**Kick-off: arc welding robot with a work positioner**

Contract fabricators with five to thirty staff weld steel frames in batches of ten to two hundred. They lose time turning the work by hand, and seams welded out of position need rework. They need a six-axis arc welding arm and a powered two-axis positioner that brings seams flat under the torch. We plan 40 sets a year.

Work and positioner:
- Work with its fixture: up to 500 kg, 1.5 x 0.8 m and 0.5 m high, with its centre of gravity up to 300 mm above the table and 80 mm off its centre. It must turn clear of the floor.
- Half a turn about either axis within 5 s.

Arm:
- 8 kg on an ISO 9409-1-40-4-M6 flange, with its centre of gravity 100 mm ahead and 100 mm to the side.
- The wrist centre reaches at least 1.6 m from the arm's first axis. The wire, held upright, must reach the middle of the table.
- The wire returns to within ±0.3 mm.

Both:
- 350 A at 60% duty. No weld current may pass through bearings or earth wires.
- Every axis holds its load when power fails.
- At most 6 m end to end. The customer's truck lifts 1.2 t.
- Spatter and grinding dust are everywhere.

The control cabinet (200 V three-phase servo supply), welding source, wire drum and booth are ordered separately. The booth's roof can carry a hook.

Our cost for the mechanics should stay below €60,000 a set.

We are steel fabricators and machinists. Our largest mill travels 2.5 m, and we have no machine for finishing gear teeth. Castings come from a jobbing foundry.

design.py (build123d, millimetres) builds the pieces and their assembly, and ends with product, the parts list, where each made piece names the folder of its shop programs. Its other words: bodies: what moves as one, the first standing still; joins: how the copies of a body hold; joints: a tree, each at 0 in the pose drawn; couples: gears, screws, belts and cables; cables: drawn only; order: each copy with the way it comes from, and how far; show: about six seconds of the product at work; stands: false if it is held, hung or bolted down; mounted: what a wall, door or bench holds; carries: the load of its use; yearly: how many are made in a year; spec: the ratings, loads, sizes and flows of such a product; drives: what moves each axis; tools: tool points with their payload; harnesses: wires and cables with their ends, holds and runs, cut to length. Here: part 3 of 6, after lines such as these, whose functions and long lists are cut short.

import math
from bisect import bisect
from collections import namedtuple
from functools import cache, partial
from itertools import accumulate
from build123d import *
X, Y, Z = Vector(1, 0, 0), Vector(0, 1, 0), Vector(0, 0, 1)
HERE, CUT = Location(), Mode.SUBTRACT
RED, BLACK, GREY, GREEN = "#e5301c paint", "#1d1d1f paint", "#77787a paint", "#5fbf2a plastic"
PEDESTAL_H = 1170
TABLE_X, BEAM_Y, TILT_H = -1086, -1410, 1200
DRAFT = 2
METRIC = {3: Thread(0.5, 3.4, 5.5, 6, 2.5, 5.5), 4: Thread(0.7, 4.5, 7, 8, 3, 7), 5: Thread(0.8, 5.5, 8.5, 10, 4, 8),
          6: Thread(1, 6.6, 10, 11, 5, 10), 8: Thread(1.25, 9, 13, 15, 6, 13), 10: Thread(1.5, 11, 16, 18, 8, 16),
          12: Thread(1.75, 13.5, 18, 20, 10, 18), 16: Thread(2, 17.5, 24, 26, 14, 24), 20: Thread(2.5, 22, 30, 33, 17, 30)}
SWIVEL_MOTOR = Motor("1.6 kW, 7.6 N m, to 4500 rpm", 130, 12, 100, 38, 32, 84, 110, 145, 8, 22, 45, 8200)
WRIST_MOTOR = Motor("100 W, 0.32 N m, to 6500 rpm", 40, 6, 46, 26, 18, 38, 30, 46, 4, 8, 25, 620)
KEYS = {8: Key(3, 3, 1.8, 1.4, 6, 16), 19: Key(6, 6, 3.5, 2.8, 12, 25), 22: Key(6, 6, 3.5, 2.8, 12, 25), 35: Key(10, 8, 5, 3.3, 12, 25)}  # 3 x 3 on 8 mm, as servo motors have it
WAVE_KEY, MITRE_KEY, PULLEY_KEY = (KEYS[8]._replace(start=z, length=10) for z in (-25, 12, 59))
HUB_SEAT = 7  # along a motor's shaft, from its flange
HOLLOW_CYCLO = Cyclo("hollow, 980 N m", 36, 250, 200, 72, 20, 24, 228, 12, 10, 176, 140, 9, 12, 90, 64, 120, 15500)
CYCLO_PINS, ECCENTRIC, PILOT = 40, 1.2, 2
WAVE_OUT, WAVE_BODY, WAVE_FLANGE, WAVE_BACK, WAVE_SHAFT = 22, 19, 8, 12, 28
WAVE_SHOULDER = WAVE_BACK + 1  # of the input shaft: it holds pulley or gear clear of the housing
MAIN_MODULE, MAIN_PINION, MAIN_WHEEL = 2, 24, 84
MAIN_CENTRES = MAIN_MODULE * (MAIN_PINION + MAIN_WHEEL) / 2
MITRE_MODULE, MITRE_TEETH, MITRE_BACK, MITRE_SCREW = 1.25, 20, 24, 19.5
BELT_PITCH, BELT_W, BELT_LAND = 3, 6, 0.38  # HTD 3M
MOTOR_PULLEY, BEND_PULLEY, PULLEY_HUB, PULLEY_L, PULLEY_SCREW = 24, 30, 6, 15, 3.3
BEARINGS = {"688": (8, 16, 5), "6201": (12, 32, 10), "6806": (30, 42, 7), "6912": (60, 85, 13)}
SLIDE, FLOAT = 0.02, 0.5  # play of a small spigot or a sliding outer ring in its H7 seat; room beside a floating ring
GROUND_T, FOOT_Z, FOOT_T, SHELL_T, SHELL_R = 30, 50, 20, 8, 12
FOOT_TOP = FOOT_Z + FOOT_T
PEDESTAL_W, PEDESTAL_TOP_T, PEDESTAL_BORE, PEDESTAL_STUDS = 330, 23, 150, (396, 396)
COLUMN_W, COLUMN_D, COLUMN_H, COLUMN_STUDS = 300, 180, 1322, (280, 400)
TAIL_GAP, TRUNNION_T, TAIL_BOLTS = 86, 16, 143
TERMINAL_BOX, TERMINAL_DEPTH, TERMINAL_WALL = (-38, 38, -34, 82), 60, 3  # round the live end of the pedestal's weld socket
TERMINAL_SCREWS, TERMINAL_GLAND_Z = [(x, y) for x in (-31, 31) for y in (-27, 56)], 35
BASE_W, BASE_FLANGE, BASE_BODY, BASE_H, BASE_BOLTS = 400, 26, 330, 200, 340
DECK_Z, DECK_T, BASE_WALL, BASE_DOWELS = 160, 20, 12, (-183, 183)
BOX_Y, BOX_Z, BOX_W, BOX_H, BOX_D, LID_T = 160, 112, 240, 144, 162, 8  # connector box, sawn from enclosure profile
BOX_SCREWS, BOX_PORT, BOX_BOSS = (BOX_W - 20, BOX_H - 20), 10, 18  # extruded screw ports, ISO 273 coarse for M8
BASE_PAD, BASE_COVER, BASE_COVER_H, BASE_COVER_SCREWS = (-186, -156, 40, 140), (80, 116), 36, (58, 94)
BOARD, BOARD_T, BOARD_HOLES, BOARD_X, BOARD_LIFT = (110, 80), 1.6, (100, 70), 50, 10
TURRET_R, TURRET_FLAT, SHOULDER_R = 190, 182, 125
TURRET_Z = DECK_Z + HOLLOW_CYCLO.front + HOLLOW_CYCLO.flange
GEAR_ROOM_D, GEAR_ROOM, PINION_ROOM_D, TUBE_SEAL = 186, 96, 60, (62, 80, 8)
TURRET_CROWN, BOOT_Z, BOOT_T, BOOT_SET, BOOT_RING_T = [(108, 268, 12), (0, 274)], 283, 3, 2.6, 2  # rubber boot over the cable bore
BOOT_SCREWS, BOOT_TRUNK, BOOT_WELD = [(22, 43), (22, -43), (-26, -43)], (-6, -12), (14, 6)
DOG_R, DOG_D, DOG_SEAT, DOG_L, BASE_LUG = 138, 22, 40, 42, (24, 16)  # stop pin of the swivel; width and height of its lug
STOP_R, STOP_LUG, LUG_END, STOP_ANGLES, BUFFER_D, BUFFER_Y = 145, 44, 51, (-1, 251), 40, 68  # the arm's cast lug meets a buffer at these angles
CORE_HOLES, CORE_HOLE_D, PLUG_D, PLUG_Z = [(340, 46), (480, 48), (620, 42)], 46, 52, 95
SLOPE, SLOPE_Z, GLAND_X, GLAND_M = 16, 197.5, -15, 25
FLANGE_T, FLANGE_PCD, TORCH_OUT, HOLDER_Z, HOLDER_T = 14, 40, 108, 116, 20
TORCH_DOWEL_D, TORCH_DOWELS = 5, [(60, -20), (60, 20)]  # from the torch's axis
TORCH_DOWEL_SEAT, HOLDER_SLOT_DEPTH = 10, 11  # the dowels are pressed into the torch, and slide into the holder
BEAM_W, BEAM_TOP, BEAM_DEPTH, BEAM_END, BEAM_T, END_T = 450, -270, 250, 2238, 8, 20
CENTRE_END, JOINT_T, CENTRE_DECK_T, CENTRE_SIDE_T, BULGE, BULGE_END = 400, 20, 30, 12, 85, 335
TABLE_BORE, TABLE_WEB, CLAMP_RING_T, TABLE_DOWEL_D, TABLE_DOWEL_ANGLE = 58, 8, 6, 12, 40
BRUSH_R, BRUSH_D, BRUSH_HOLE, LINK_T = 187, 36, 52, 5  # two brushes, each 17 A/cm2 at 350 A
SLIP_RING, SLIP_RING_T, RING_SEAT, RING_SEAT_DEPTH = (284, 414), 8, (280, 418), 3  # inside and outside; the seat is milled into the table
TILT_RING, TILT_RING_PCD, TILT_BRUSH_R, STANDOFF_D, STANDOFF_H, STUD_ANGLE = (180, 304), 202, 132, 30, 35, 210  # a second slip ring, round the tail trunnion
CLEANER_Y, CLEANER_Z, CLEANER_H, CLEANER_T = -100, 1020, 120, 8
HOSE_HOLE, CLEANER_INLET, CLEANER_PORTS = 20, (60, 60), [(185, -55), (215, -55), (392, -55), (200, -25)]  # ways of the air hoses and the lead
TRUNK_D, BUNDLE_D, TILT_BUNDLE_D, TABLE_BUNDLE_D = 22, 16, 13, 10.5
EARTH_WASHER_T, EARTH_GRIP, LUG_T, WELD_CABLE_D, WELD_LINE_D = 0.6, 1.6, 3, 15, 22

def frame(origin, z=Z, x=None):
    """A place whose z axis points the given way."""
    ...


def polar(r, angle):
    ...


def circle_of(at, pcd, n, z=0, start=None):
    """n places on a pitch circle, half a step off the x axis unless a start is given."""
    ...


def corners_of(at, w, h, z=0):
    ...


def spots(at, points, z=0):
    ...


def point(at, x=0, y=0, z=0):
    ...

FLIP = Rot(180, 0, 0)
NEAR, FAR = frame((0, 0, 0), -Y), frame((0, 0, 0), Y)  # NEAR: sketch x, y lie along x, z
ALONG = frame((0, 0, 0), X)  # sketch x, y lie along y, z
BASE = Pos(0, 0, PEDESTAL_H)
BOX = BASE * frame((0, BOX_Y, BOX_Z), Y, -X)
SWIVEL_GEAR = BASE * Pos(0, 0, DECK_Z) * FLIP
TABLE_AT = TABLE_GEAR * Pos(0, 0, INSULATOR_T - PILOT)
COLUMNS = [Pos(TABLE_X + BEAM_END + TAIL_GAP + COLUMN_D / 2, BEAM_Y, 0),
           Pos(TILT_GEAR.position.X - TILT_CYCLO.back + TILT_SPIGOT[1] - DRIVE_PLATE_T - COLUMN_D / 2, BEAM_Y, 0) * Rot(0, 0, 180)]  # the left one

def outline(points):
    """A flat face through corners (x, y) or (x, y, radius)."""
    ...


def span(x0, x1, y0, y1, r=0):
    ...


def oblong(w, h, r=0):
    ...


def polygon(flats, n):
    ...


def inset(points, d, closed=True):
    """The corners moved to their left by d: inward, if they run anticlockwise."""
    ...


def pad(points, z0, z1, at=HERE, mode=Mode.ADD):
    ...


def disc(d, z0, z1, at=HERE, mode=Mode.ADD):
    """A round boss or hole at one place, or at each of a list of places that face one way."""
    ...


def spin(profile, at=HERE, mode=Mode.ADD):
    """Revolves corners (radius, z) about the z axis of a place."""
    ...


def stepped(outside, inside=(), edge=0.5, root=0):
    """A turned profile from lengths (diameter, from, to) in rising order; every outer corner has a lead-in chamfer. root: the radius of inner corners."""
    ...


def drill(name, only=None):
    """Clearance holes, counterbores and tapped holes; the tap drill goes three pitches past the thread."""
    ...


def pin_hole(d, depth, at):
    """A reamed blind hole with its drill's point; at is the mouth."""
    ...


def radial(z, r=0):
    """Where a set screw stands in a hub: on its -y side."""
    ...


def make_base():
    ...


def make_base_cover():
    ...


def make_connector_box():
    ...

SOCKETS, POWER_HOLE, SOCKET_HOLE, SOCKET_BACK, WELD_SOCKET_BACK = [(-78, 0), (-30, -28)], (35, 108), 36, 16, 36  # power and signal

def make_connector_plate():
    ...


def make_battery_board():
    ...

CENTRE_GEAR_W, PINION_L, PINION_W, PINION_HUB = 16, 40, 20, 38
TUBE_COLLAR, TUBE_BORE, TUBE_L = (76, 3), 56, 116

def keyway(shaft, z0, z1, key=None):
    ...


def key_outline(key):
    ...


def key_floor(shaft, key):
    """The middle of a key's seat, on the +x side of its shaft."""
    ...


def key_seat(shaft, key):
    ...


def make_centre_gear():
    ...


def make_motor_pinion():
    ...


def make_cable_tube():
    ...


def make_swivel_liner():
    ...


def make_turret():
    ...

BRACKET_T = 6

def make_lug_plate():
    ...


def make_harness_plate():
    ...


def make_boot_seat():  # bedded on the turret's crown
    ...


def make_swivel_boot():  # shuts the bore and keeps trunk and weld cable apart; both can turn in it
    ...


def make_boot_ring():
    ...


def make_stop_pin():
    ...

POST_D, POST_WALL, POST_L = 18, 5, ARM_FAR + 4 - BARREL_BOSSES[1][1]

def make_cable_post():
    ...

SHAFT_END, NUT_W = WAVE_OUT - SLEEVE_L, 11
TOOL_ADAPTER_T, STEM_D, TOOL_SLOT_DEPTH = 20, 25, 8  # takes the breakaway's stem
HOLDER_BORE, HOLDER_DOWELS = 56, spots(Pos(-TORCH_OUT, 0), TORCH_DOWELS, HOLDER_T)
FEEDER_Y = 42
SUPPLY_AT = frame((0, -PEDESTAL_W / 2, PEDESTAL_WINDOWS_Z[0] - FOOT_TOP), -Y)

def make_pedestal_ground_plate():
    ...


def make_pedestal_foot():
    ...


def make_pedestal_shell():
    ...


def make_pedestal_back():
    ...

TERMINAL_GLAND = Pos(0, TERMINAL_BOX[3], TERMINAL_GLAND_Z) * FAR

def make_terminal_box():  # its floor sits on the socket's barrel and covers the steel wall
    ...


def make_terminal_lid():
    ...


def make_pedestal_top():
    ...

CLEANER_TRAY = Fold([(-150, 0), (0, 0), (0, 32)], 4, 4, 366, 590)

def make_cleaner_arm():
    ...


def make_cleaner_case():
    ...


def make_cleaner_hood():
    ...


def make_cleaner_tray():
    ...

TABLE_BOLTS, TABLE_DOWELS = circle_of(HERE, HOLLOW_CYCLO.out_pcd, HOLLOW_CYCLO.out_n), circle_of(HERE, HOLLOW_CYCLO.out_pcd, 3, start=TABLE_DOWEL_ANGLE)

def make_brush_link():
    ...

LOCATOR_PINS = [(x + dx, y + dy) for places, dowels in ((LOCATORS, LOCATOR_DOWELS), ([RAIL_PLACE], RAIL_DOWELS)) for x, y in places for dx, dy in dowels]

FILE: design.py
# ================================================================ Bought: fasteners and small parts
def cap_screw(m, length):
    with BuildPart() as screw:
        r = METRIC[m].head / 2
        spin([(0, -length), (m / 2, -length), (m / 2, 0), (r, 0), (r, 0.9 * m), (r - 0.1 * m, m), (0, m)])
        pad(polygon(METRIC[m].key, 6), 0.45 * m, m, mode=CUT)
    return screw.part


def hex_bolt(m, length):
    with BuildPart() as bolt:
        disc(m, -length, 0)
        pad(polygon(METRIC[m].flats, 6), 0, 0.625 * m)
    return bolt.part


def rod(d, z0, z1):
    with BuildPart() as pin:
        disc(d, z0, z1)
    return pin.part


def stud(m, length):
    return rod(m, -length, 0)


def set_screw(m, length):
    with BuildPart() as screw:
        disc(m, -length, 0)
        pad(polygon(m / 2, 6), -0.45 * m, 0, mode=CUT)
    return screw.part


def nut(m, height):
    with BuildPart() as hexagon:
        pad(polygon(METRIC[m].flats, 6), 0, height)
        disc(m, 0, height, mode=CUT)
    return hexagon.part


def ring(bore, outside, width):
    with BuildPart() as bush:
        spin(stepped([(outside, 0, width)], [(bore, 0, width)], 0.3))
    return bush.part


def lip_seal(bore, outside, width):
    with BuildPart() as seal:
        a, b = bore / 2, outside / 2
        spin([(a + 1, width), (b, width), (b, 0), (b - 2, 0), (b - 2, width - 2), (a + 3, width - 2), (a + 2.5, 1), (a + 0.5, 1), (a, 2), (a, 3)])
    return seal.part


def lock_nut():
    with BuildPart() as km:
        spin([(30, 0), (40, 0), (40, NUT_W - 3), (33.5, NUT_W), (30, NUT_W)])
        for k in range(4):
            pad(span(37, 41, -3.5, 3.5), 0, NUT_W, Rot(0, 0, 90 * k), CUT)
    return km.part


def ring_nut():
    with BuildPart() as eye:
        spin([(0, 0), (17.5, 0), (16, 14), (0, 14)])
        with Locations(Pos(0, 0, 34) * NEAR):
            Torus(24.5, 7)
        disc(16, 0, 24, mode=CUT)
    return eye.part


def parallel_key(sizes):
    with BuildPart() as key:
        pad(key_outline(sizes), 0, sizes.h)
    return key.part


def buffer_block():
    with BuildPart() as block:
        spin([(0, 3), (BUFFER_D / 2, 3), (BUFFER_D / 2, BUFFER_D, 3), (0, BUFFER_D)])
    return block.part


def buffer_foot():
    with BuildPart() as foot:
        disc(BUFFER_D, 0, 3)
        disc(10, -15, 0)
    return foot.part


def hole_plug():
    with BuildPart() as plug:
        r = CORE_HOLE_D / 2 + 0.2
        spin([(0, 1.5), (PLUG_D / 2, 1.5, 1), (PLUG_D / 2, 0), (r, 0), (r, -7), (r - 0.6, -8), (r - 1.2, -8), (r - 1.2, 0), (0, 0)])
    return plug.part


CLIP_TAB = 3


def clip_eye(d):
    """The middle of a P-clip's loop, from its screw; the cable runs along x."""
    return 0, d / 2 + 9, d / 2 + 2


def p_clip(d):
    with BuildPart() as clip:
        eye = Pos(clip_eye(d)) * ALONG
        pad(span(-7.5, 7.5, -8, clip_eye(d)[1]), 0, CLIP_TAB)
        disc(d + 3.8, -7.5, 7.5, eye)
        disc(d, -7.5, 7.5, eye, CUT)
        disc(METRIC[6].clear, 0, CLIP_TAB, mode=CUT)
    return clip.part


def gland(m, bore, neck=8):
    with BuildPart() as body_:
        spin([(0, -neck), (m / 2, -neck), (m / 2, 0), (m / 2 + 1, 0), (m / 2 + 1, 26, 4), (0, 26)])
        pad(polygon(m + 4, 6), 0, 5)
        pad(polygon(m + 4, 6), 11, 20)
        disc(bore, -neck, 26, mode=CUT)
    return body_.part


GLAND_NUT_T = 5


def gland_nut(m):
    with BuildPart() as hexagon:
        pad(polygon(m + 5, 6), 0, GLAND_NUT_T)
        disc(m, 0, GLAND_NUT_T, mode=CUT)
    return hexagon.part


def standoff():
    with BuildPart() as insulator:
        spin(stepped([(STANDOFF_D - 6, 0, STANDOFF_H)], edge=1))
        pad(polygon(STANDOFF_D - 4, 6), 10, STANDOFF_H - 10)
        disc(8, -12, 0)
        drill("Ring standoff")
    return insulator.part


def power_socket():
    with BuildPart() as socket:
        pad(oblong(43, 140, 4), 0, 4)
        pad(oblong(43, 118, 6), 4, 28)
        pad(inset(oblong(*POWER_HOLE, 3), 0.5), -SOCKET_BACK, 0)
        pad(oblong(*POWER_HOLE, 3), 14, 28, mode=CUT)
        drill("Power socket")
    return socket.part


def flange_socket(name):
    with BuildPart() as socket:
        pad(oblong(46, 46, 4), 0, 3)
        disc(SOCKET_HOLE - 1, -SOCKET_BACK, 22)
        disc(SOCKET_HOLE - 6, 8, 22, mode=CUT)
        drill(name)
    return socket.part


# ================================================================ Bought: servo motors; flange on z = 0, shaft up
def motor_sockets(m):
    """The mouths of the power and the encoder socket, on the +x side."""
    high = 7 if m.square < 60 else 10
    return (m.square / 2 + high, 0, -0.35 * m.stator), (m.square / 2 + high, 0, -m.stator - m.brake - m.encoder / 2)


def motor_section(m):
    return polygon(min(m.square, m.pcd - METRIC[m.m].head - 1), 8)


def motor_stator(m):
    with BuildPart() as stator:
        pad(oblong(m.square, m.square, m.square / 10), -m.flange, 0)
        pad(motor_section(m), -m.stator, -m.flange)
        disc(m.spigot - 0.03, 0, 2.5 if m.square < 60 else 5)
        x, _, z = motor_sockets(m)[0]
        pad(oblong(max(m.square / 4, 16), m.square / 4, 2), 0, x, Pos(0, 0, z) * ALONG)
        disc(0.55 * m.square + 1, 5 - m.stator, -m.flange - 2, mode=CUT)
        disc(m.shaft + 3.1, -m.stator, 5, mode=CUT)
        disc(METRIC[m.m].clear, -m.flange, 0, circle_of(HERE, m.pcd, 4), CUT)
    return stator.part


def motor_rotor(m):
    with BuildPart() as rotor:
        seat, rear, front = HUB_SEAT if m.square > 60 else 3.5, 5.2 - m.stator, -m.flange - 2.2
        spin(stepped([(m.shaft + 3, -m.stator - m.brake - 6, rear), (0.55 * m.square, rear, front), (m.shaft + 3, front, seat), (m.shaft, seat, m.reach)]))
        key_seat(m.shaft, KEYS[m.shaft])
    return rotor.part


def motor_brake(m):
    with BuildPart() as brake:
        pad(motor_section(m), -m.stator - m.brake, -m.stator)
        chamfer(brake.edges().group_by(Axis.Z)[0], m.square / 40)
        disc(m.shaft + 3.1, -m.stator - m.brake, -m.stator, mode=CUT)
    return brake.part


def motor_encoder(m):
    with BuildPart() as encoder:
        top = -m.stator - m.brake
        spin([(0, top), (m.cap / 2, top), (m.cap / 2, top - m.encoder, m.cap / 14), (0, top - m.encoder)])
        x, _, z = motor_sockets(m)[1]
        pad(oblong(m.encoder / 2 + 1, m.encoder / 2 + 1, 2), 0, x, Pos(0, 0, z) * ALONG)
        disc(m.shaft + 4, top - 7, top, mode=CUT)
    return encoder.part


# ================================================================ Bought: cycloidal reducers; output face on z = 0
def cyclo_layout(r):
    """Depths of the output plate, the two discs and the hold plate; the cranks' circle and their diameter."""
    return [-round(r.length * share) for share in (0.36, 0.52, 0.68, 0.85)], r.out / 2 - 1.5 + r.sun / 2, round((r.out - r.sun) / 7)


def cyclo_case(r):
    (front, _, rear, _), _, _ = cyclo_layout(r)
    with BuildPart() as case:
        seat = -r.front - r.flange
        spin(stepped([(r.body - 0.04, -r.length, seat), (r.od, seat, -r.front), (r.body, -r.front, -4)], [(r.out + 0.1, -r.length, -4)], 1))
        disc(r.out / 36, rear + 0.2, front - 0.2, circle_of(HERE, r.out + 0.6, CYCLO_PINS))  # pin ring
        disc(METRIC[r.m].clear, seat, -r.front, circle_of(HERE, r.pcd, r.n), CUT)
    return case.part


def cyclo_carrier(r, name):
    (front, _, rear, back), cranks, d = cyclo_layout(r)
    with BuildPart() as carrier:
        spin(stepped([(r.out - 0.04, front, 0)]))
        disc(r.out - 0.04, back, rear)
        disc(1.5 * d, rear, front, circle_of(HERE, cranks, 3))
        disc(d, back, front + 3, circle_of(HERE, cranks, 3, start=0), CUT)
        disc(r.sun + (0.1 if r.bore else 2), back, front, mode=CUT)
        if r.bore:
            disc(r.bore, front, 0, mode=CUT)
            disc(TUBE_COLLAR[0], -TUBE_COLLAR[1], 0, mode=CUT)
            disc(TABLE_DOWEL_D, -15, 0, TABLE_DOWELS, CUT)
        drill(name)
    return carrier.part


def cyclo_disc(r):
    (front, middle, rear, _), cranks, d = cyclo_layout(r)
    t, across = min(front - middle, middle - rear) - 0.4, r.out * 35 / 36 - 0.2
    with BuildPart() as lobed:
        disc(across, 0, t)
        disc(r.out / 22, 0, t, circle_of(HERE, across + r.out / 70, CYCLO_PINS - 1), CUT)
        disc(r.sun + 4, 0, t, mode=CUT)
        disc(1.5 * d + 2 * ECCENTRIC, 0, t, circle_of(HERE, cranks, 6, start=0), CUT)
    return lobed.part


def cyclo_crank(r):
    (front, _, rear, back), cranks, d = cyclo_layout(r)
    with BuildPart() as crank:
        spin(stepped([(cranks - r.sun - 1, -r.length, back - 1), (d, back - 1, rear), (1.5 * d + 2 * ECCENTRIC, rear, front), (d, front, front + 3)]))
    return crank.part


def cyclo_input_gear(r, m):
    with BuildPart() as gear:
        spin(stepped([(r.sun, 0, m.reach - HUB_SEAT)], [(m.shaft, 0, m.reach - HUB_SEAT)]))
        keyway(m.shaft, 0, m.reach)
        disc(6, 0, r.sun / 2, radial(HUB_SEAT), CUT)
    return gear.part


def cyclo_input_sleeve(r, name):
    with BuildPart() as sleeve:
        (front, _, rear, _), end = cyclo_layout(r)[0], -r.length - 2 - PILOT
        spin(stepped([(r.sun - 0.04, end, rear + 0.1), (r.sun + 3.6, rear + 0.1, front - 0.1)], [(r.bore, end, front - 0.1)]))
        drill(name)
    return sleeve.part


# ================================================================ Bought: strain wave units, belts, mitre gears
def wave_housing(w):
    with BuildPart() as housing:
        spin(stepped([(w.spigot - 0.03, -WAVE_BACK, -WAVE_FLANGE), (w.od, -WAVE_FLANGE, 0), (w.body - 0.03, 0, WAVE_BODY)],
                     [(w.shaft + 3.1, -WAVE_BACK, -WAVE_FLANGE), (w.out + 0.1, -WAVE_FLANGE, 11), (w.out + 6.1, 11, 16), (w.out + 0.1, 16, WAVE_BODY)]))
        disc(METRIC[4].clear, -WAVE_FLANGE, 0, circle_of(HERE, w.pcd, 6), CUT)
    return housing.part


def wave_output(w, name):
    """Flexspline cup and the inner ring of the crossed roller bearing."""
    with BuildPart() as output:
        spin(stepped([(w.out - 0.03, -7, 11.1), (w.out + 6, 11.1, 15.9), (w.out - 0.03, 15.9, WAVE_OUT)], [(w.out - 2, -7, 8), (w.bore, 8, WAVE_OUT)]))
        drill(name)
    return output.part


def wave_generator(w):
    """The unit's input shaft has one bearing in the housing and one in the output flange."""
    with BuildPart() as generator:
        spin(stepped([(w.shaft, -WAVE_SHAFT, -WAVE_SHOULDER), (w.shaft + 3, -WAVE_SHOULDER, -7.8), (w.out - 2.2, -7.8, 0), (w.shaft + 4, 0, 7.8)], [(w.bore, -WAVE_SHAFT, 7.8)], 0.3))
        key_seat(w.shaft, WAVE_KEY)
    return generator.part


def pitch_radius(teeth):
    return teeth * BELT_PITCH / (2 * math.pi)


def pulley(teeth):
    r = pitch_radius(teeth) - BELT_LAND
    with BuildPart() as wheel:
        disc(2 * r, PULLEY_HUB + 1, PULLEY_L - 1)
        disc(1.9, PULLEY_HUB + 1, PULLEY_L - 1, circle_of(HERE, 2 * r - 0.6, teeth), CUT)
        disc(2 * r + 4, PULLEY_L - 1, PULLEY_L)
        spin(stepped([(10, 0, 0.5), (16, 0.5, PULLEY_HUB), (2 * r + 4, PULLEY_HUB, PULLEY_HUB + 1)]))
        disc(8, 0, PULLEY_L, mode=CUT)
        keyway(8, 0, PULLEY_L)
        disc(4, 0, 8, radial(PULLEY_SCREW), CUT)
    return wheel.part


def belt(teeth, centres):
    with BuildPart() as loop:
        lean = math.degrees(math.acos((pitch_radius(teeth) - pitch_radius(MOTOR_PULLEY)) / centres))
        for off, mode in ((0.8, Mode.ADD), (-BELT_LAND, CUT)):
            big = [Vector(polar(pitch_radius(teeth) + off, a)) for a in (lean, 180, -lean)]
            small = [Vector(polar(pitch_radius(MOTOR_PULLEY) + off, a)) + X * centres for a in (-lean, 0, lean)]
            edges = [Edge.make_three_point_arc(*big), Edge.make_line(big[2], small[0]), Edge.make_three_point_arc(*small), Edge.make_line(small[2], big[0])]
            extrude(Face(Wire(edges)), BELT_W, dir=Z, mode=mode)
    return loop.part


def mitre_gear():
    """Straight teeth; the pitch cone's apex is the origin."""
    m, r = MITRE_MODULE, MITRE_MODULE * MITRE_TEETH / 2
    on_cone = lambda h, w, share=1: Vector(r + h * m / math.sqrt(2), w * m, r - h * m / math.sqrt(2)) * share
    flank = [(-1.5, 0.9), (-0.6, 0.86), (0, 0.72), (0.5, 0.54), (0.95, 0.3)]  # height and half width, in modules
    corners = flank + [(h, -w) for h, w in flank[::-1]]
    tooth = Solid.make_loft([Wire.make_polygon([on_cone(h, w, share) for h, w in corners]) for share in (0.72, 0.99)], True)
    toe, heel = on_cone(-1.25, 0, 0.7), on_cone(-1.25, 0)
    with BuildPart() as gear:
        spin([(4, toe.Z), (toe.X, toe.Z), (heel.X, heel.Z), (9.5, 15.5), (8, 15.5), (8, MITRE_BACK - 1), (5, MITRE_BACK - 1), (5, MITRE_BACK), (4, MITRE_BACK)])
        add([Rot(0, 0, 360 * k / MITRE_TEETH) * tooth for k in range(MITRE_TEETH)])
        keyway(8, 0, MITRE_BACK)
        disc(4, 0, 8, radial(MITRE_SCREW), CUT)
    return gear.part


# ================================================================ Bought: welding equipment
def breakaway_head():
    with BuildPart() as head:
        spin(stepped([(STEM_D - SLIDE, 5, TOOL_ADAPTER_T), (56, TOOL_ADAPTER_T, 30)], edge=1))
        drill("Breakaway head")
    return head.part


def breakaway_body():
    with BuildPart() as body_:
        folds = [(31 - 3 * (k % 2), 34 + 5 * k) for k in range(9)]
        spin([(0, 30), (28, 30), *folds, (28, 80), (0, 80)])
    return body_.part


def breakaway_ring():
    with BuildPart() as collar:
        spin(stepped([(64, 80, 100), (80, 100, HOLDER_Z)], edge=1))
        drill("Breakaway ring")
    return collar.part

def breakaway_cylinder():
    with BuildPart() as cylinder:
        spin([(0, HOLDER_Z), (HOLDER_BORE / 2 - 0.05, HOLDER_Z), (HOLDER_BORE / 2 - 0.05, 200, 2), (0, 200)])
    return cylinder.part


NECK_TOP, NECK_BEND, NECK_R, NECK_ANGLE = -95, -175, 60, 39
NOZZLE = Pos(NECK_R, 0, NECK_BEND) * Rot(0, -NECK_ANGLE, 0) * Pos(-NECK_R, 0, 0) * FLIP  # z runs toward the wire's tip


def torch_body():
    with BuildPart() as body_:
        pad([(-36, 0), (-36, -70, 14), (-18, NECK_TOP, 6), (22, NECK_TOP, 6), (66, -50, 20), (66, 0)], -26, 26, NEAR)
        pad(oblong(70, 56, 10), 62, 74)
        disc(30, 0, 62)
        for at in spots(HERE, TORCH_DOWELS):
            pin_hole(TORCH_DOWEL_D, TORCH_DOWEL_SEAT, at)
        drill("Torch body")
    return body_.part


def torch_wire_brake():
    with BuildPart() as brake:
        pad(oblong(70, 60, 8), 0, 62)
        disc(30, 0, 62, mode=CUT)
    return brake.part


def torch_neck():
    with BuildPart() as neck:
        spin([(0, NECK_BEND), (13, NECK_BEND), (13, -150), (18, -148), (18, -127), (15, -125), (15, -112), (20, -110), (20, NECK_TOP), (0, NECK_TOP)])
        revolve(Pos(0, 0, NECK_BEND) * Face(Wire.make_circle(13)), Axis((NECK_R, 0, NECK_BEND), -Y), NECK_ANGLE)
        spin([(0, 0), (13, 0), (13, 30), (15, 32), (15, 92), (0, 92)], NOZZLE)
    return neck.part


def gas_nozzle():
    with BuildPart() as nozzle:
        spin([(10, 92), (13, 92), (13, 118), (9.5, 138), (8, 138), (10, 118)], NOZZLE)
    return nozzle.part


def contact_tip():
    with BuildPart() as tip:
        spin([(0, 92), (7, 92), (7, 108), (4, 110), (4, 132), (2.5, 137), (0.6, 137), (0.6, 150), (0, 150)], NOZZLE)
    return tip.part


def search_contact():
    with BuildPart() as contact:
        pad([(-15, 34), (-15, 88), (-24, 88, 3), (-44, 10, 8), (-44, -28, 4), (-22, -28, 4)], -10, 10, NOZZLE * NEAR)
        disc(36, 60, 72, NOZZLE)
        disc(30, 32, 92, NOZZLE, CUT)
    return contact.part


def feeder_drive():
    with BuildPart() as drive:
        pad(span(-12, 92, -105, 5, 14), -FEEDER_Y, -12, NEAR)
        spin([(0, -160), (30, -160, 6), (30, -45, 4), (0, -45)], Pos(18, 6))
        drill("Feeder drive")
    return drive.part


FEEDER_TERMINAL = Pos(123, -6, -90) * FAR


def feeder_rolls():
    with BuildPart() as block:
        pad(span(5, 178, -36, 42, 8), -12, 14, NEAR)
        disc(36, 14, 30, corners_of(NEAR * Pos(92, 0), 76, 38))
        disc(14, 30, 36, corners_of(NEAR * Pos(92, 0), 76, 38))
        for x in (22, 160):  # pressure screws
            spin(stepped([(10, 42, 56), (24, 56, 92)], edge=2), Pos(x, 0))
        spin(stepped([(20, 178, 190), (46, 190, 246)], edge=3), ALONG)
        pad(span(96, 150, -105, -75, 6), -10, 24, NEAR)  # weld terminal, with the unions for gas and air
        pad(span(104, 124, -76, -35), -4, 4, NEAR)
        disc(WELD_LINE_D + 2, 0, 30, FEEDER_TERMINAL, CUT)
        with BuildLine(Plane.XZ) as bail:  # wire guard over the torch socket
            FilletPolyline((70, 40), (70, 84), (-20, 126), (-92, 102), (-80, 19), radius=10)
        sweep(Pos(bail.line @ 0) * Face(Wire.make_circle(2)), bail.wire())
    return block.part


def feeder_socket():
    with BuildPart() as socket:
        spin(stepped([(36, -85, -55), (23, -55, 5)], edge=2), ALONG)
    return socket.part


def gas_valve():
    with BuildPart() as valve:
        pad(oblong(60, 60, 8), 0, 5)
        spin(stepped([(44, 5, 50), (54, 50, 104), (20, 104, 112)], edge=2))
        drill("Gas valve")
    return valve.part


def brake_valve():
    with BuildPart() as valve:
        pad(oblong(22, 50, 3), 0, 4)
        pad(oblong(56, 26, 3), 0, 28)
        drill("Wire brake valve")
    return valve.part


def air_regulator(name):
    with BuildPart() as regulator:
        pad(oblong(76, 30, 4), 0, 5)
        pad(oblong(44, 30, 4), 5, 48)
        spin(stepped([(22, 48, 62), (28, 62, 88)], edge=2))
        disc(34, 15, 28, Pos(0, 0, 28) * NEAR)  # gauge
        drill(name)
    return regulator.part


COUPLER_OUT = Pos(162, 125, -25) * ALONG  # the weld line's terminal, at the floor of its shroud


def junction_box():
    with BuildPart() as box:
        pad(span(66, 158, 44, 172, 6), -50, 0)
        for y in (70, 125):
            disc(30, 158, 186, Pos(0, y, -25) * ALONG)
        disc(WELD_LINE_D + 2, 0, 30, COUPLER_OUT, CUT)
        drill("Weld cable coupler")
    return box.part


HOOK_L, HOOK_WIRE, ROPE_END, ROPE_GUIDE = 76, 6, 128, 72


def balancer():
    with BuildPart() as reel:
        spin([(0, -22), (55, -22, 14), (55, 22, 14), (0, 22)], ALONG)
        with Locations(Pos(0, 0, 68) * NEAR):
            Torus(16, 4)
        disc(16, -ROPE_GUIDE, -50)
    return reel.part


def balancer_knob():
    with BuildPart() as knob:
        spin(stepped([(56, -84, -56), (24, -56, -22)], edge=4), ALONG)
    return knob.part


def rope_stop():
    with BuildPart() as ball:
        Sphere(11)
        disc(3, -11, 11, mode=CUT)
    return ball.part


def balancer_hook():
    with BuildPart() as hook:
        path = (ALONG * outline([(-26, 0, 18), (26, 0, 18), (0, HOOK_L + 20, 7)])).outer_wire()
        sweep(Plane(path @ 0, z_dir=path % 0) * Face(Wire.make_circle(HOOK_WIRE / 2)), path)
        spin([(0, HOOK_L), (4, HOOK_L), (4, HOOK_L + 18), (1.5, HOOK_L + 18), (1.5, HOOK_L + ROPE_END), (0, HOOK_L + ROPE_END)])  # ferrule, and the rope up to its stop
    return hook.part


def nozzle_reamer():
    with BuildPart() as reamer:
        pad(span(-70, 70, -8, 0), 10, 140)
        pad(span(-40, 40, -95, -8, 8), 10, 130)
        spin(stepped([(50, 130, 160), (14, 160, 195)], edge=2), Pos(0, -55))
        drill("Nozzle reamer")
    return reamer.part


def wire_cutter():
    with BuildPart() as cutter:
        pad(span(-24, 24, -8, 0), 40, 132)
        pad(span(-22, 22, -110, -8, 4), 64, 108)
        pad(span(-14, 14, -108, -70, 2), 108, 132)
        disc(40, 6, 64, Pos(0, -86))
        drill("Wire cutter")
    return cutter.part


BRUSH_FOOT, BRUSH_TOP = -22, TABLE_AT.position.Z + RING_SEAT_DEPTH - SLIP_RING_T - (TILT_H + BEAM_TOP - CENTRE_DECK_T)  # from the deck's underside
TILT_BRUSH_TOP = SHELL_T + TAIL_GAP - STANDOFF_H - SLIP_RING_T  # from the column's inside


def brush_sleeve(name, top):
    with BuildPart() as sleeve:
        spin(stepped([(82, -8, 0), (BRUSH_HOLE - 2, 0, top - 21)], [(42, -8, top - 21)]))
        drill(name)
    return sleeve.part


def brush_holder(name, top):
    with BuildPart() as holder:
        spin(stepped([(42, BRUSH_FOOT, top - 8)], [(0, BRUSH_FOOT, top - 46), (BRUSH_D, top - 46, top - 8)]))
        drill(name)
    return holder.part


def weld_socket():
    """An insulating flange round a brass socket, tapped behind for the cable's lug."""
    with BuildPart() as socket:
        pad(oblong(56, 56, 6), 0, 5)
        spin(stepped([(24, -WELD_SOCKET_BACK, -20), (SOCKET_HOLE - 1, -20, 18)], [(0, -WELD_SOCKET_BACK, -6), (13, -6, 18)]))
        drill("Weld socket")
    return socket.part


def tail_bearing_housing():
    with BuildPart() as housing:
        pad(oblong(175, 175, 16), 0, 20)
        spin([(0, 20), (68, 20), (64, 48, 6), (0, 48)])
        disc(80, 0, 48, mode=CUT)
        disc(110, 15.4, 42.6, mode=CUT)
        drill("Tail bearing housing")
    return housing.part


def tail_bearing_insert():
    with BuildPart() as insert:
        spin(stepped([(75.6, 3.6, 15.5), (109.9, 15.5, 42.5), (75.6, 42.5, 68.7)], [(60, 3.6, 68.7)]))
        disc(10, 0, 38, radial(59), CUT)
    return insert.part


def upright_clamp():
    with BuildPart() as clamp:
        pad(span(-14, 14, 50, 112, 4), 0, 5)
        pad(span(-14, 14, 84, 112, 4), -16, 0)
        for angle, length, d in ((-42, 95, 14), (48, 85, 7)):  # handle and clamping arm
            disc(d, 0, length, Pos(0, 100, -7) * Rot(0, 0, angle) * FAR)
        drill("Upright clamp")
    return clamp.part


def plier_clamp():
    with BuildPart() as clamp:
        pad(oblong(64, 44, 4), 0, 5)
        pad([(-20, 5), (20, 5), (60, 30, 4), (60, 44, 4), (-20, 52, 8)], -14, 14, ALONG)
        for at in PLIER_HANDLES:
            disc(10, 0, 115, at)
        drill("Plier clamp")
    return clamp.part


def plier_grips():
    with BuildPart() as grip:
        spin([(0, 115), (8, 115, 2), (9, 150, 6), (0, 150)])
    return grip.part


PLIER_HANDLES = [Pos(x, -8, 38) * Rot(0, 0, turn) * Rot(118, 0, 0) for x, turn in ((-7, 4), (7, 10))]


def lever_clamp():
    with BuildPart() as clamp:
        spin(stepped([(84, 0, 14), (48, 14, 36)], edge=2))
        drill("Lever clamp")
    return clamp.part


def clamp_lever():
    with BuildPart() as lever:
        disc(22, 36, 48)
        disc(10, 0, 125, Pos(0, 0, 42) * Rot(0, 10, 0))
    return lever.part


# ================================================================ List of parts and screws
Part_ = namedtuple("Part_", "build body places entry")
Screws = namedtuple("Screws", "name m length grip seats through into sink tap")
PARTS, SCREWS, JOINS, UNITS = {}, [], [], {}
STEEL, SHEET, IRON, CAST, ALU, C45, GEAR, NYLON = ("mild steel S235", "steel DC01", "cast iron", "aluminium A356", "aluminium 6061-T6",
                                                   "steel C45", "case-hardening steel 16MnCr5", "PA12")
S355, LAMINATE = "structural steel S355", "phenolic laminate"
# Like parts that do the same job in several places share one line of the parts list
MAIN_AXES = ("Swivel", "Shoulder", "Elbow", "Table", "Tilt")
SHARED = {
    "Levelling stud": ["Pedestal levelling stud", "Column levelling stud"],
    "Levelling nut": [f"{stand} {job} nut" for stand in ("Pedestal", "Column") for job in ("levelling", "lock")],
    "Cleaner case screw": ["Cleaner hood screw"],
    "Motor key": [f"{axis} motor key" for axis in MAIN_AXES[:4]],
    "Pinion set screw": [f"{axis} set screw" for axis in MAIN_AXES],
    "Grease plug": [f"{axis} grease plug" for axis in MAIN_AXES],
    "Shoulder buffer foot": ["Elbow buffer foot"],
    "Shoulder buffer": ["Elbow buffer"],
    "Clip screw": [f"{place} clip screw" for place in ("Turret", "Rim", "Arm", "Deck")],
    "Short clip screw": [f"{place} clip screw" for place in ("Shoulder", "Tail", "Drive")],
    "Arm cover screw": [f"{place} cover screw" for place in ("Shoulder hub", "Elbow hub", "Harness")],
    "Wrist set screw": [f"{wheel} set screw" for wheel in ("Driving mitre gear", "Driven mitre gear", "Bend motor pulley", "Bend pulley", "Twist motor pulley", "Twist pulley")],
    "Motor plate screw": ["Bend plate screw", "Twist plate screw"],
    "Wrist cover screw": ["Near cover screw", "Far cover screw"],
    "Weld line clip": ["Plate clip", "Feeder clip"],
    "Plate clip screw": ["Feeder clip screw"],
    "Weld line gland": ["Shoulder gland", "Elbow gland"],
    "Weld line gland nut": ["Shoulder gland nut", "Elbow gland nut"],
    "Elbow clip screw": ["Gland plate screw"],
    "Core plug": ["Lid plug"],
    "Locating dowel": ["Torch dowel", "Locator dowel"],
    "Brush screw": ["Tilt brush screw", "Table brush screw"],
    "Brush link": ["Tilt link"],
    "Brush link bolt": ["Tilt link bolt"],
    "Return stud bolt": ["Return lug bolt"],
}
LINE_OF = {name: line for line, names in SHARED.items() for name in names}


@cache
def shape_of(function, *sizes):
    return function(*sizes)


def made(name, function, material, finish, link, *places, **more):
    PARTS[name] = Part_((function,), link, places, {"folder": function.__name__[5:], "material": material, "finish": finish, **more})


def bought(name, build, text, link, *places, **more):
    """A name that is listed already gets more copies."""
    PARTS[name] = Part_(build, link, PARTS[name].places + places if name in PARTS else places, {"bought": text, **more})


def sold(material, finish, grams):
    return {"material": material, "finish": finish, "grams": round(grams, 1)}


def thread(d, at, depth, pitch=None, male=False):
    return {"male": male, "d": d, "pitch": pitch or METRIC[d].pitch, "from": point(at), "to": point(at, z=-depth)}


# Cap screws are class 12.9, hexagon bolts 8.8. Screws, set screws and the roll lock nut get medium threadlocker, which also seals those that reach grease.
# The flanges of motors, reducers, gear cases and cable tubes get liquid gasket. Neither is listed as a join
def screws(name, m, length, grip, link, seats, through, into, sink=0, tap=0, norm="ISO4762"):
    """Screws whose heads bear at the seats; they pass through grip and go into a tapped piece."""
    SCREWS.append(Screws(name, m, length, grip, seats, through.split(", "), into, sink, tap))
    bought(name, ({"ISO4762": cap_screw, "ISO4017": hex_bolt, "ROD": stud}[norm], m, length), f"{norm} M{m}x{length}", link, *seats)


def grub(name, m, length, link, at):
    bought(name, (set_screw, m, length), f"ISO4026 M{m}x{length}", link, at)


def keyed(name, d, key, shaft):
    """The key carries the torque; a hub's set screw only keeps it from sliding off."""
    bought(name, (parallel_key, key._replace(start=0)), f"parallel key DIN6885 A {key.w} x {key.h} x {key.length}", PARTS[shaft].body, PARTS[shaft].places[0] * key_floor(d, key),
           **sold("steel C45", "bright steel", key.w * key.h * key.length / 135))


def line_of(name):
    return LINE_OF.get(name, name)


def uses(line):
    """The name and the place of each copy on a line of the parts list."""
    return [(name, at) for name, part in PARTS.items() if line_of(name) == line for at in part.places]


def copies(*names):
    return [f"{line_of(name)}-{k}" for name in names for k, (use, _) in enumerate(uses(line_of(name)), 1) if use == name]


def join(how, name, *others):
    """Joins each copy of a piece to the nearest copy of each of the others."""
    for other in others:
        for copy, at in zip(copies(name), PARTS[name].places):
            gaps = [(p.position - at.position).length for p in PARTS[other].places]
            JOINS.append([copy, copies(other)[gaps.index(min(gaps))], how])


def dowels(name, d, length, into, places, k=0):
    bought(name, (rod, d, 0, length), f"ISO2338 {d}x{length}", PARTS[into].body, *places)
    JOINS.extend([copy, copies(into)[k], "press"] for copy in copies(name)[-len(places):])


def flipped(places):
    return [at * FLIP for at in places]


def servo(axis, m, link, at, into, length, rotor=None, tap=0):
    seal = "" if m is WRIST_MOTOR else "shaft seal, "  # the belts run dry; all other shafts stand in grease
    text = f"AC servo motor 200 V, {m.rating}, with {seal}24 V holding brake and absolute encoder ({axis.lower()})"
    bought(f"{axis} motor stator", (motor_stator, m), text, link, at, **sold("aluminium", BLACK, 0.56 * m.grams))
    bought(f"{axis} motor rotor", (motor_rotor, m), text, f"{axis.lower()} rotor", rotor or at, **sold("steel", "bright steel", 0.24 * m.grams))
    bought(f"{axis} motor brake", (motor_brake, m), text, link, at, **sold("steel", BLACK, 0.17 * m.grams))
    bought(f"{axis} motor encoder", (motor_encoder, m), text, link, at, **sold("PBT-GF30", "black plastic", 0.03 * m.grams))
    screws(f"{axis} motor screw", m.m, length, m.flange, link, flipped(circle_of(at, m.pcd, 4, -m.flange)), "", into, tap=tap)
    keyed(f"{axis} motor key", m.shaft, KEYS[m.shaft], f"{axis} motor rotor")
    UNITS[f"{axis} motor"] = [f"{axis} motor {part}" for part in ("stator", "rotor", "brake", "encoder")]


def cycloidal_drive(axis, r, m, at, link, output, housing, motor_housing, turn, lengths, between=0):
    """Reducer and motor of a main axis: case and motor sit on one link, the carrier on the other. between: how far the case's screws pass through the motor's housing."""
    text, rotor = f"cycloidal reducer, {r.rating}, {r.ratio} to 1, with main bearings and lip seal ({axis.lower()})", f"{axis.lower()} rotor"
    (_, middle, rear, _), cranks, _ = cyclo_layout(r)
    bought(f"{axis} reducer case", (cyclo_case, r), text, link, at, **sold("alloy steel", "blackened steel", 0.38 * r.grams))
    bought(f"{axis} reducer carrier", (cyclo_carrier, r, f"{axis} reducer carrier"), text, output, at, **sold("alloy steel", "grey steel", 0.37 * r.grams))
    bought(f"{axis} reducer disc", (cyclo_disc, r), text, output, at * Pos(0, 0, rear + 0.2), at * Pos(0, 0, middle + 0.2) * Rot(0, 0, 180),
           **sold("bearing steel", "bright steel", 0.07 * r.grams))
    bought(f"{axis} reducer crank", (cyclo_crank, r), text, output, *circle_of(at, cranks, 3, start=0), **sold("alloy steel", "bright steel", (0.012 if r.bore else 0.025) * r.grams))
    screws(f"{axis} case screw", r.m, lengths[0], r.flange + between, link, circle_of(at, r.pcd, r.n, -r.front), motor_housing if between else "", housing)
    UNITS[f"{axis} reducer"] = [f"{axis} reducer {part}" for part in ("case", "carrier", "disc", "crank")]
    motor = at * Pos(MAIN_CENTRES if r.bore else 0, 0, -r.back) * Rot(0, 0, turn)
    shaft = motor * Rot(0, 0, 180 / MAIN_PINION)
    hub = shaft * Pos(0, 0, HUB_SEAT)
    hub_r = (PINION_HUB if r.bore else r.sun) / 2
    tapped = [thread(6, radial(HUB_SEAT, hub_r), hub_r - m.shaft / 2)]
    servo(axis, m, link, motor, motor_housing, lengths[1], shaft)
    grub(f"{axis} set screw", 6, 6, rotor, hub * radial(HUB_SEAT, m.shaft / 2 + 6))
    if not r.bore:
        bought(f"{axis} pinion", (cyclo_input_gear, r, m), text, rotor, hub, threads=tapped, **sold("alloy steel", "bright steel", 0.02 * r.grams))
        return
    gear, inner = at * Pos(0, 0, -r.length - 2) * FLIP, f"{axis.lower()} input"
    bought(f"{axis} reducer input", (cyclo_input_sleeve, r, f"{axis} reducer input"), text, inner, at, **sold("alloy steel", "bright steel", 0.06 * r.grams))
    UNITS[f"{axis} reducer"].append(f"{axis} reducer input")
    made(f"{axis} pinion", make_motor_pinion, GEAR, "bright steel", rotor, hub, threads=tapped)
    made(f"{axis} centre gear", make_centre_gear, GEAR, "bright steel", inner, gear)
    screws(f"{axis} gear screw", 5, 25, CENTRE_GEAR_W - PILOT, inner, circle_of(gear, 77, 6, CENTRE_GEAR_W), f"{axis} centre gear", f"{axis} reducer input")
    made(f"{axis} cable tube", make_cable_tube, C45, "bright steel", output, at * FLIP)
    bought(f"{axis} tube seal", (lip_seal, *TUBE_SEAL), "rotary shaft seal 62 x 80 x 8, type A, nbr", link, at * Pos(0, 0, -GEAR_ROOM) * FLIP, **sold("rubber NBR", "black rubber", 28))
    join("press", f"{axis} tube seal", motor_housing)


def strain_wave(axis, w, at, link, output, finish="grey steel", turn=HERE):
    text = f"strain wave reducer, {w.rating}, {w.ratio} to 1, with crossed roller bearing ({axis.lower()})"
    bought(f"{axis} reducer housing", (wave_housing, w), text, link, at, **sold("alloy steel", finish, 0.6 * w.grams))
    bought(f"{axis} reducer flexspline", (wave_output, w, f"{axis} reducer flexspline"), text, output, at, **sold("alloy steel", "bright steel", 0.27 * w.grams))
    bought(f"{axis} wave generator", (wave_generator, w), text, f"{axis.lower()} input", at * turn, **sold("bearing steel", "bright steel", 0.13 * w.grams))
    keyed(f"{axis} input key", w.shaft, WAVE_KEY, f"{axis} wave generator")
    UNITS[f"{axis} reducer"] = [f"{axis} reducer housing", f"{axis} reducer flexspline", f"{axis} wave generator"]


def ball_bearing(name, size, shaft, housing, *places, sliding="outer"):
    """One ring is pressed and the other slides, so that no force of fitting goes through the balls."""
    bore, outside, width = BEARINGS[size]
    race, grams = round(bore + 0.32 * (outside - bore), 1), (outside ** 2 - bore ** 2) * width / 230
    for side, sizes, seat, share in (("inner", (bore, race, width), shaft, 0.35), ("outer", (race + 0.1, outside, width), housing, 0.65)):
        text, more = (f"BEARING {size}", {}) if bore < 30 else (f"ball bearing {size}-2RS, {bore} x {outside} x {width}", sold("bearing steel", "bright steel", share * grams))
        bought(f"{name} {side} ring", (ring, *sizes), text, PARTS[seat].body, *places, **more)
        if side != sliding:
            join("press", f"{name} {side} ring", seat)
    UNITS[name] = [f"{name} inner ring", f"{name} outer ring"]


def grease_plugs(axis, into, wall, *places):
    """One to fill and one to vent"""
    name = f"{axis} grease plug"
    SCREWS.append(Screws(name, 8, 10, 0, places, [], into, 0, wall))
    bought(name, (set_screw, 8, 10), "hexagon socket screw plug M8, sealant-coated", PARTS[into].body, *places, threads=[thread(8, HERE, 10, male=True)], **sold("steel", "blackened steel", 3))


def buffers(axis, into, *places):
    """End stops, each good for 430 J in 23 mm"""
    text, link = "polyurethane buffer 40 x 40, 95 Shore A, on a steel foot with stud M10", PARTS[into].body
    SCREWS.append(Screws(f"{axis} buffer foot", 10, 15, 0, places, [], into, 0, 0))
    bought(f"{axis} buffer foot", (buffer_foot,), text, link, *places, threads=[thread(10, HERE, 15, male=True)], **sold("steel", "zinc steel", 38))
    bought(f"{axis} buffer", (buffer_block,), text, link, *places, **sold("TPU", "black rubber", 56))


def earth_point(into, at):
    """A screw for one ring terminal"""
    bought("Earth lock washer", (ring, 5.3, 10, EARTH_WASHER_T), "serrated lock washer DIN6798 A 5.3", "ground", at, **sold("steel", "zinc steel", 0.2))
    screws("Earth screw", 5, 8, EARTH_GRIP, "ground", [at * Pos(0, 0, EARTH_GRIP)], "", into)


def round_socket(name, screw, rating, into, *places):
    bought(name, (flange_socket, name), f"circular flange socket, {rating}", "ground", *places, **sold("aluminium", "aluminium", 70))
    screws(screw, 3, 10, 3, "ground", [seat for at in places for seat in corners_of(at, 36, 36, 3)], name, into)


def weld_terminal(into, at):
    """Where a lead from the welding source plugs in"""
    bought("Weld socket", (weld_socket,), "insulated panel socket for weld cable, 13 mm bayonet, 500 A", "ground", at, **sold("brass", "black plastic", 190))
    screws("Weld socket screw", 4, 12, 5, "ground", corners_of(at, 44, 44, 5), "Weld socket", into)
    screws("Weld socket bolt", 10, 16, LUG_T, "ground", [at * FLIP * Pos(0, 0, WELD_SOCKET_BACK + LUG_T)], "", "Weld socket", norm="ISO4017")


def bulkhead_gland(name, m, bore, link, at, wall):
    """Grips a cable where it passes a plate"""
    neck = wall + GLAND_NUT_T + 1
    bought(name, (gland, m, bore, neck), f"cable gland M{m} x 1.5, for {bore} mm", link, at, threads=[thread(m, HERE, neck, 1.5, True)], **sold("PA6", "black plastic", m * m / 35))
    bought(f"{name} nut", (gland_nut, m), f"gland lock nut M{m} x 1.5", link, at * Pos(0, 0, -wall) * FLIP,
           threads=[thread(m, Pos(0, 0, GLAND_NUT_T), GLAND_NUT_T, 1.5)], **sold("brass", "nickel", m / 2))


def current_collector(axis, link, into, top, holders, bar, bar_at):
    """Two insulated brushes and the copper link between them; the second bolt also holds the weld return's lug"""
    text = f"weld current brush 200 A, copper graphite, in a sprung cartridge with insulating flange, {top:g} high"
    sleeve, holder, block = UNITS[f"{axis} brush"] = [f"{axis} brush {part}" for part in ("sleeve", "holder", "block")]
    bought(sleeve, (brush_sleeve, sleeve, top), text, link, *holders, **sold("bakelite", "brown plastic", 80))
    bought(holder, (brush_holder, holder, top), text, link, *holders, **sold("brass", "brass", 420))
    bought(block, (rod, BRUSH_D, top - 46, top), text, link, *holders, **sold("copper", "copper", 190))
    screws(f"{axis} brush screw", 5, 16, 8, link, [seat for at in flipped(holders) for seat in circle_of(at, 68, 3, 8)], sleeve, into)
    made(bar, make_brush_link, "copper", "copper", link, bar_at * Pos(0, 0, BRUSH_FOOT) * FLIP)
    for at, grip in zip(flipped(holders), (LINK_T, LINK_T + LUG_T)):
        screws(f"{bar} bolt", 10, 20, grip, link, [at * Pos(0, 0, grip - BRUSH_FOOT)], bar, holder, norm="ISO4017")


def clip(name, d, link, into, *places, length=12, under=0, tap=0, screw=None, through=""):
    bought(name, (p_clip, d), f"cushioned harness clip for a bundle of {d} mm, fixed by one M6", link, *places, **sold("steel", "black rubber", 16))
    screws(screw or f"{name} screw", 6, length, CLIP_TAB + under, link, [at * Pos(0, 0, CLIP_TAB) for at in places], through, into, tap=tap)


# ---- Pedestal and torch cleaner
SHELL = Pos(0, 0, FOOT_TOP)
CLEANER = Pos(PEDESTAL_W / 2, CLEANER_Y, CLEANER_Z)
REGULATOR = frame((-72, -PEDESTAL_W / 2, 1070), -Y, Z)
made("Pedestal ground plate", make_pedestal_ground_plate, STEEL, BLACK, "ground", HERE)
made("Pedestal foot", make_pedestal_foot, STEEL, GREY, "ground", Pos(0, 0, FOOT_Z))
made("Pedestal front shell", make_pedestal_shell, STEEL, GREY, "ground", SHELL)
made("Pedestal rear shell", make_pedestal_back, STEEL, GREY, "ground", SHELL * Rot(0, 0, 180))
made("Pedestal top", make_pedestal_top, STEEL, GREY, "ground", Pos(0, 0, PEDESTAL_H - PEDESTAL_TOP_T))
join("weld", "Pedestal front shell", "Pedestal foot", "Pedestal rear shell", "Pedestal top")  # all welds MAG
join("weld", "Pedestal rear shell", "Pedestal foot", "Pedestal top")
for stand, feet in (("Pedestal", corners_of(HERE, *PEDESTAL_STUDS)), ("Column", [at for c in COLUMNS for at in corners_of(c, *COLUMN_STUDS)])):
    screws(f"{stand} levelling stud", 20, 100, 72, "ground", [at * Pos(0, 0, GROUND_T + 72) for at in feet], f"{stand} foot", f"{stand} ground plate", norm="ROD")
    bought(f"{stand} levelling nut", (nut, 20, 18), "ISO4032 M20", "ground", *(at * Pos(0, 0, FOOT_Z - 18) for at in feet))
    bought(f"{stand} lock nut", (nut, 20, 18), "ISO4032 M20", "ground", *(at * SHELL for at in feet))
made("Cleaner arm", make_cleaner_arm, STEEL, GREY, "ground", CLEANER)
made("Cleaner case", make_cleaner_case, SHEET, RED, "ground", CLEANER)
made("Cleaner hood", make_cleaner_hood, SHEET, RED, "ground", CLEANER * ALONG)
made("Cleaner tray", make_cleaner_tray, STEEL, GREY, "ground", CLEANER * ALONG)
bought("Nozzle reamer", (nozzle_reamer,), "pneumatic nozzle reamer, 6 bar, with a switched outlet for the cutter", "ground", CLEANER * Pos(200, 0), **sold("aluminium", "aluminium", 3200))
bought("Wire cutter", (wire_cutter,), "pneumatic wire cutter, 6 bar", "ground", CLEANER * Pos(392, 0), **sold("aluminium", BLACK, 1100))
screws("Cleaner arm screw", 8, 16, CLEANER_T, "ground", corners_of(CLEANER * ALONG * Pos(*CLEANER_INLET), 40, 80, CLEANER_T), "Cleaner arm", "Pedestal front shell")
screws("Cleaner case screw", 5, 8, 2, "ground", corners_of(CLEANER * NEAR * Pos(200, 55), 298, 60, 2), "Cleaner case", "Cleaner arm")
screws("Cleaner hood screw", 5, 8, 2, "ground", spots(CLEANER * FAR, [(90, -106), (320, -106)], CLEANER_T + 2), "Cleaner hood", "Cleaner arm")
screws("Cleaner tray screw", 5, 12, CLEANER_TRAY.t, "ground", spots(CLEANER * NEAR, [(378, 22), (410, 22)], CLEANER_TRAY.t), "Cleaner tray", "Cleaner arm")
screws("Reamer screw", 6, 16, 8, "ground", corners_of(CLEANER * NEAR * Pos(200, 55), 110, 50, 8), "Nozzle reamer", "Cleaner arm")
screws("Cutter screw", 5, 16, CLEANER_T, "ground", spots(CLEANER * FAR, [(380, -80), (404, -80)], CLEANER_T), "Cleaner arm", "Wire cutter")
bought("Cleaner regulator", (air_regulator, "Cleaner regulator"), "air pressure regulator G1/4", "ground", REGULATOR, **sold("aluminium", BLACK, 240))
screws("Cleaner regulator screw", 4, 12, 5, "ground", spots(REGULATOR, [(-30, 0), (30, 0)], 5), "Cleaner regulator", "Pedestal front shell")
SUPPLY = SHELL * Rot(0, 0, 180) * SUPPLY_AT
weld_terminal("Pedestal rear shell", SUPPLY)
TERMINAL = SUPPLY * Pos(0, 0, -SHELL_T) * Rot(0, 180, 0)
made("Terminal box", make_terminal_box, NYLON, "black plastic", "ground", TERMINAL)
made("Terminal lid", make_terminal_lid, NYLON, "black plastic", "ground", TERMINAL * Pos(0, 0, TERMINAL_DEPTH))
screws("Terminal box screw", 4, 70, TERMINAL_DEPTH + TERMINAL_WALL, "ground", spots(TERMINAL, TERMINAL_SCREWS, TERMINAL_DEPTH + TERMINAL_WALL), "Terminal lid, Terminal box", "Pedestal rear shell")
bulkhead_gland("Terminal gland", GLAND_M, 16, "ground", TERMINAL * TERMINAL_GLAND, TERMINAL_WALL)

# ---- Base, with connector box and battery board
BOX_LID = BOX * Pos(0, 0, BOX_D)
BOARD_AT = BOX_LID * Pos(BOARD_X, 0, -BOARD_LIFT) * FLIP
BASE_POST = BASE * frame((-clip_eye(TRUNK_D)[1], 92, DECK_Z - DECK_T), -Z, Y)
made("Base", make_base, IRON, BLACK, "ground", BASE)
screws("Base bolt", 16, 45, BASE_FLANGE - 2, "ground", corners_of(BASE, BASE_BOLTS, BASE_BOLTS, BASE_FLANGE - 2), "Base", "Pedestal top", sink=2, tap=26)
bought("Base dowel", (rod, 12, 0, 40), "ISO2338 12x40", "ground", *(BASE * Pos(x, 0, -20) for x in BASE_DOWELS))
join("press", "Base dowel", "Pedestal top")
BASE_COVER_AT = BASE * Pos(BASE_PAD[0], sum(BASE_PAD[2:]) / 2, BASE_FLANGE - 1) * Rot(0, DRAFT, 0) * frame((0, 0, 74), -X)
made("Base cover", make_base_cover, NYLON, BLACK, "ground", BASE_COVER_AT)
screws("Base cover screw", 4, 35, 27, "ground", corners_of(BASE_COVER_AT, *BASE_COVER_SCREWS, 27), "Base cover", "Base", sink=BASE_COVER_H - 27)
made("Connector box", make_connector_box, "aluminium 6063-T6", BLACK, "ground", BOX)
made("Connector plate", make_connector_plate, STEEL, BLACK, "ground", BOX_LID)
screws("Connector box screw", 8, 180, BOX_D + LID_T, "ground", corners_of(BOX_LID, *BOX_SCREWS, LID_T), "Connector plate, Connector box", "Base")
made("Battery board", make_battery_board, "FR4", "green plastic", "ground", BOARD_AT)
bought("Board spacer", (ring, 3.2, 6, BOARD_LIFT), "spacer sleeve 3.2 x 6 x 10, nylon", "ground", *corners_of(BOARD_AT, *BOARD_HOLES, -BOARD_LIFT), **sold("PA6", "white plastic", 0.3))
screws("Board screw", 3, 16, BOARD_LIFT + BOARD_T, "ground", corners_of(BOARD_AT, *BOARD_HOLES, BOARD_T), "", "Connector plate", tap=LID_T)
POWER_AT, SIGNAL_AT = spots(BOX_LID, SOCKETS, LID_T)
bought("Power socket", (power_socket,), "heavy-duty bulkhead socket, size 24 B, 64 crimp contacts in closed cavities, 500 V 16 A", "ground", POWER_AT, **sold("aluminium", "aluminium", 290))
screws("Power socket screw", 4, 10, 4, "ground", corners_of(POWER_AT, 32, 130, 4), "Power socket", "Connector plate")
round_socket("Signal socket", "Signal socket screw", "screened, 16 poles, 50 V 3 A", "Connector plate", SIGNAL_AT)
earth_point("Connector plate", BOX_LID * Pos(5, 54, 0) * FLIP)
made("Base cable post", make_cable_post, ALU, "aluminium", "ground", BASE_POST)
clip("Base clip", TRUNK_D, "ground", "Base", BASE_POST * Pos(0, 0, POST_L), length=100, under=POST_L)

# ---- Axis 1 and turret
LUG_PLATE, HARNESS_PLATE = BASE * Pos(0, -TURRET_FLAT, TURRET_Z) * NEAR, BASE * frame((0, TURRET_FLAT, TURRET_Z), Y, -X)
made("Turret", make_turret, IRON, BLACK, "turret", BASE)
cycloidal_drive("Swivel", HOLLOW_CYCLO, SWIVEL_MOTOR, SWIVEL_GEAR, "turret", "ground", "Turret", "Turret", 0, (40, 25))
screws("Swivel carrier screw", 12, 35, DECK_T - 2, "ground", circle_of(SWIVEL_GEAR, HOLLOW_CYCLO.out_pcd, HOLLOW_CYCLO.out_n, DECK_T - 2), "Base", "Swivel reducer carrier", sink=2)
made("Swivel stop pin", make_stop_pin, S355, "bright steel", "turret", BASE * Pos(-DOG_R, 0, TURRET_Z) * FLIP)
join("press", "Swivel stop pin", "Turret")
grease_plugs("Swivel", "Turret", 14, *spots(BASE, [(0, -75), (0, 75)], 269.8))
made("Swivel liner", make_swivel_liner, "acetal (POM)", "black plastic", "ground", SWIVEL_GEAR * FLIP)
join("press", "Swivel liner", "Swivel cable tube")
made("Boot seat", make_boot_seat, NYLON, "black plastic", "turret", BASE)
made("Swivel boot", make_swivel_boot, "rubber CR", "black rubber", "turret", BASE * Pos(0, 0, BOOT_Z))
made("Boot ring", make_boot_ring, SHEET, BLACK, "turret", BASE * Pos(0, 0, BOOT_Z + BOOT_SET))
screws("Boot screw", 4, 25, 16, "turret", spots(BASE, BOOT_SCREWS, BOOT_Z + BOOT_SET + BOOT_RING_T), "Boot ring, Swivel boot", "Turret")
made("Lug plate", make_lug_plate, STEEL, BLACK, "turret", LUG_PLATE)
made("Harness plate", make_harness_plate, STEEL, BLACK, "turret", HARNESS_PLATE)
for name, at in (("Lug plate", LUG_PLATE), ("Harness plate", HARNESS_PLATE)):
    screws(f"{name} screw", 8, 20, BRACKET_T, "turret", spots(at, [(-25, 15), (25, 15)], BRACKET_T), name, "Turret")
bought("Weld cable coupler", (junction_box,), "insulated coupler box for weld cable, 400 A", "turret", LUG_PLATE, **sold("PA6-GF30", "black plastic", 650))
screws("Coupler screw", 5, 16, BRACKET_T, "turret", spots(LUG_PLATE, [(100, 162), (140, 162)], BRACKET_T), "Lug plate", "Weld cable coupler")
clip("Coupler clip", TRUNK_D, "turret", "Weld cable coupler", LUG_PLATE * Pos(112, 140, -50) * FLIP, length=16)
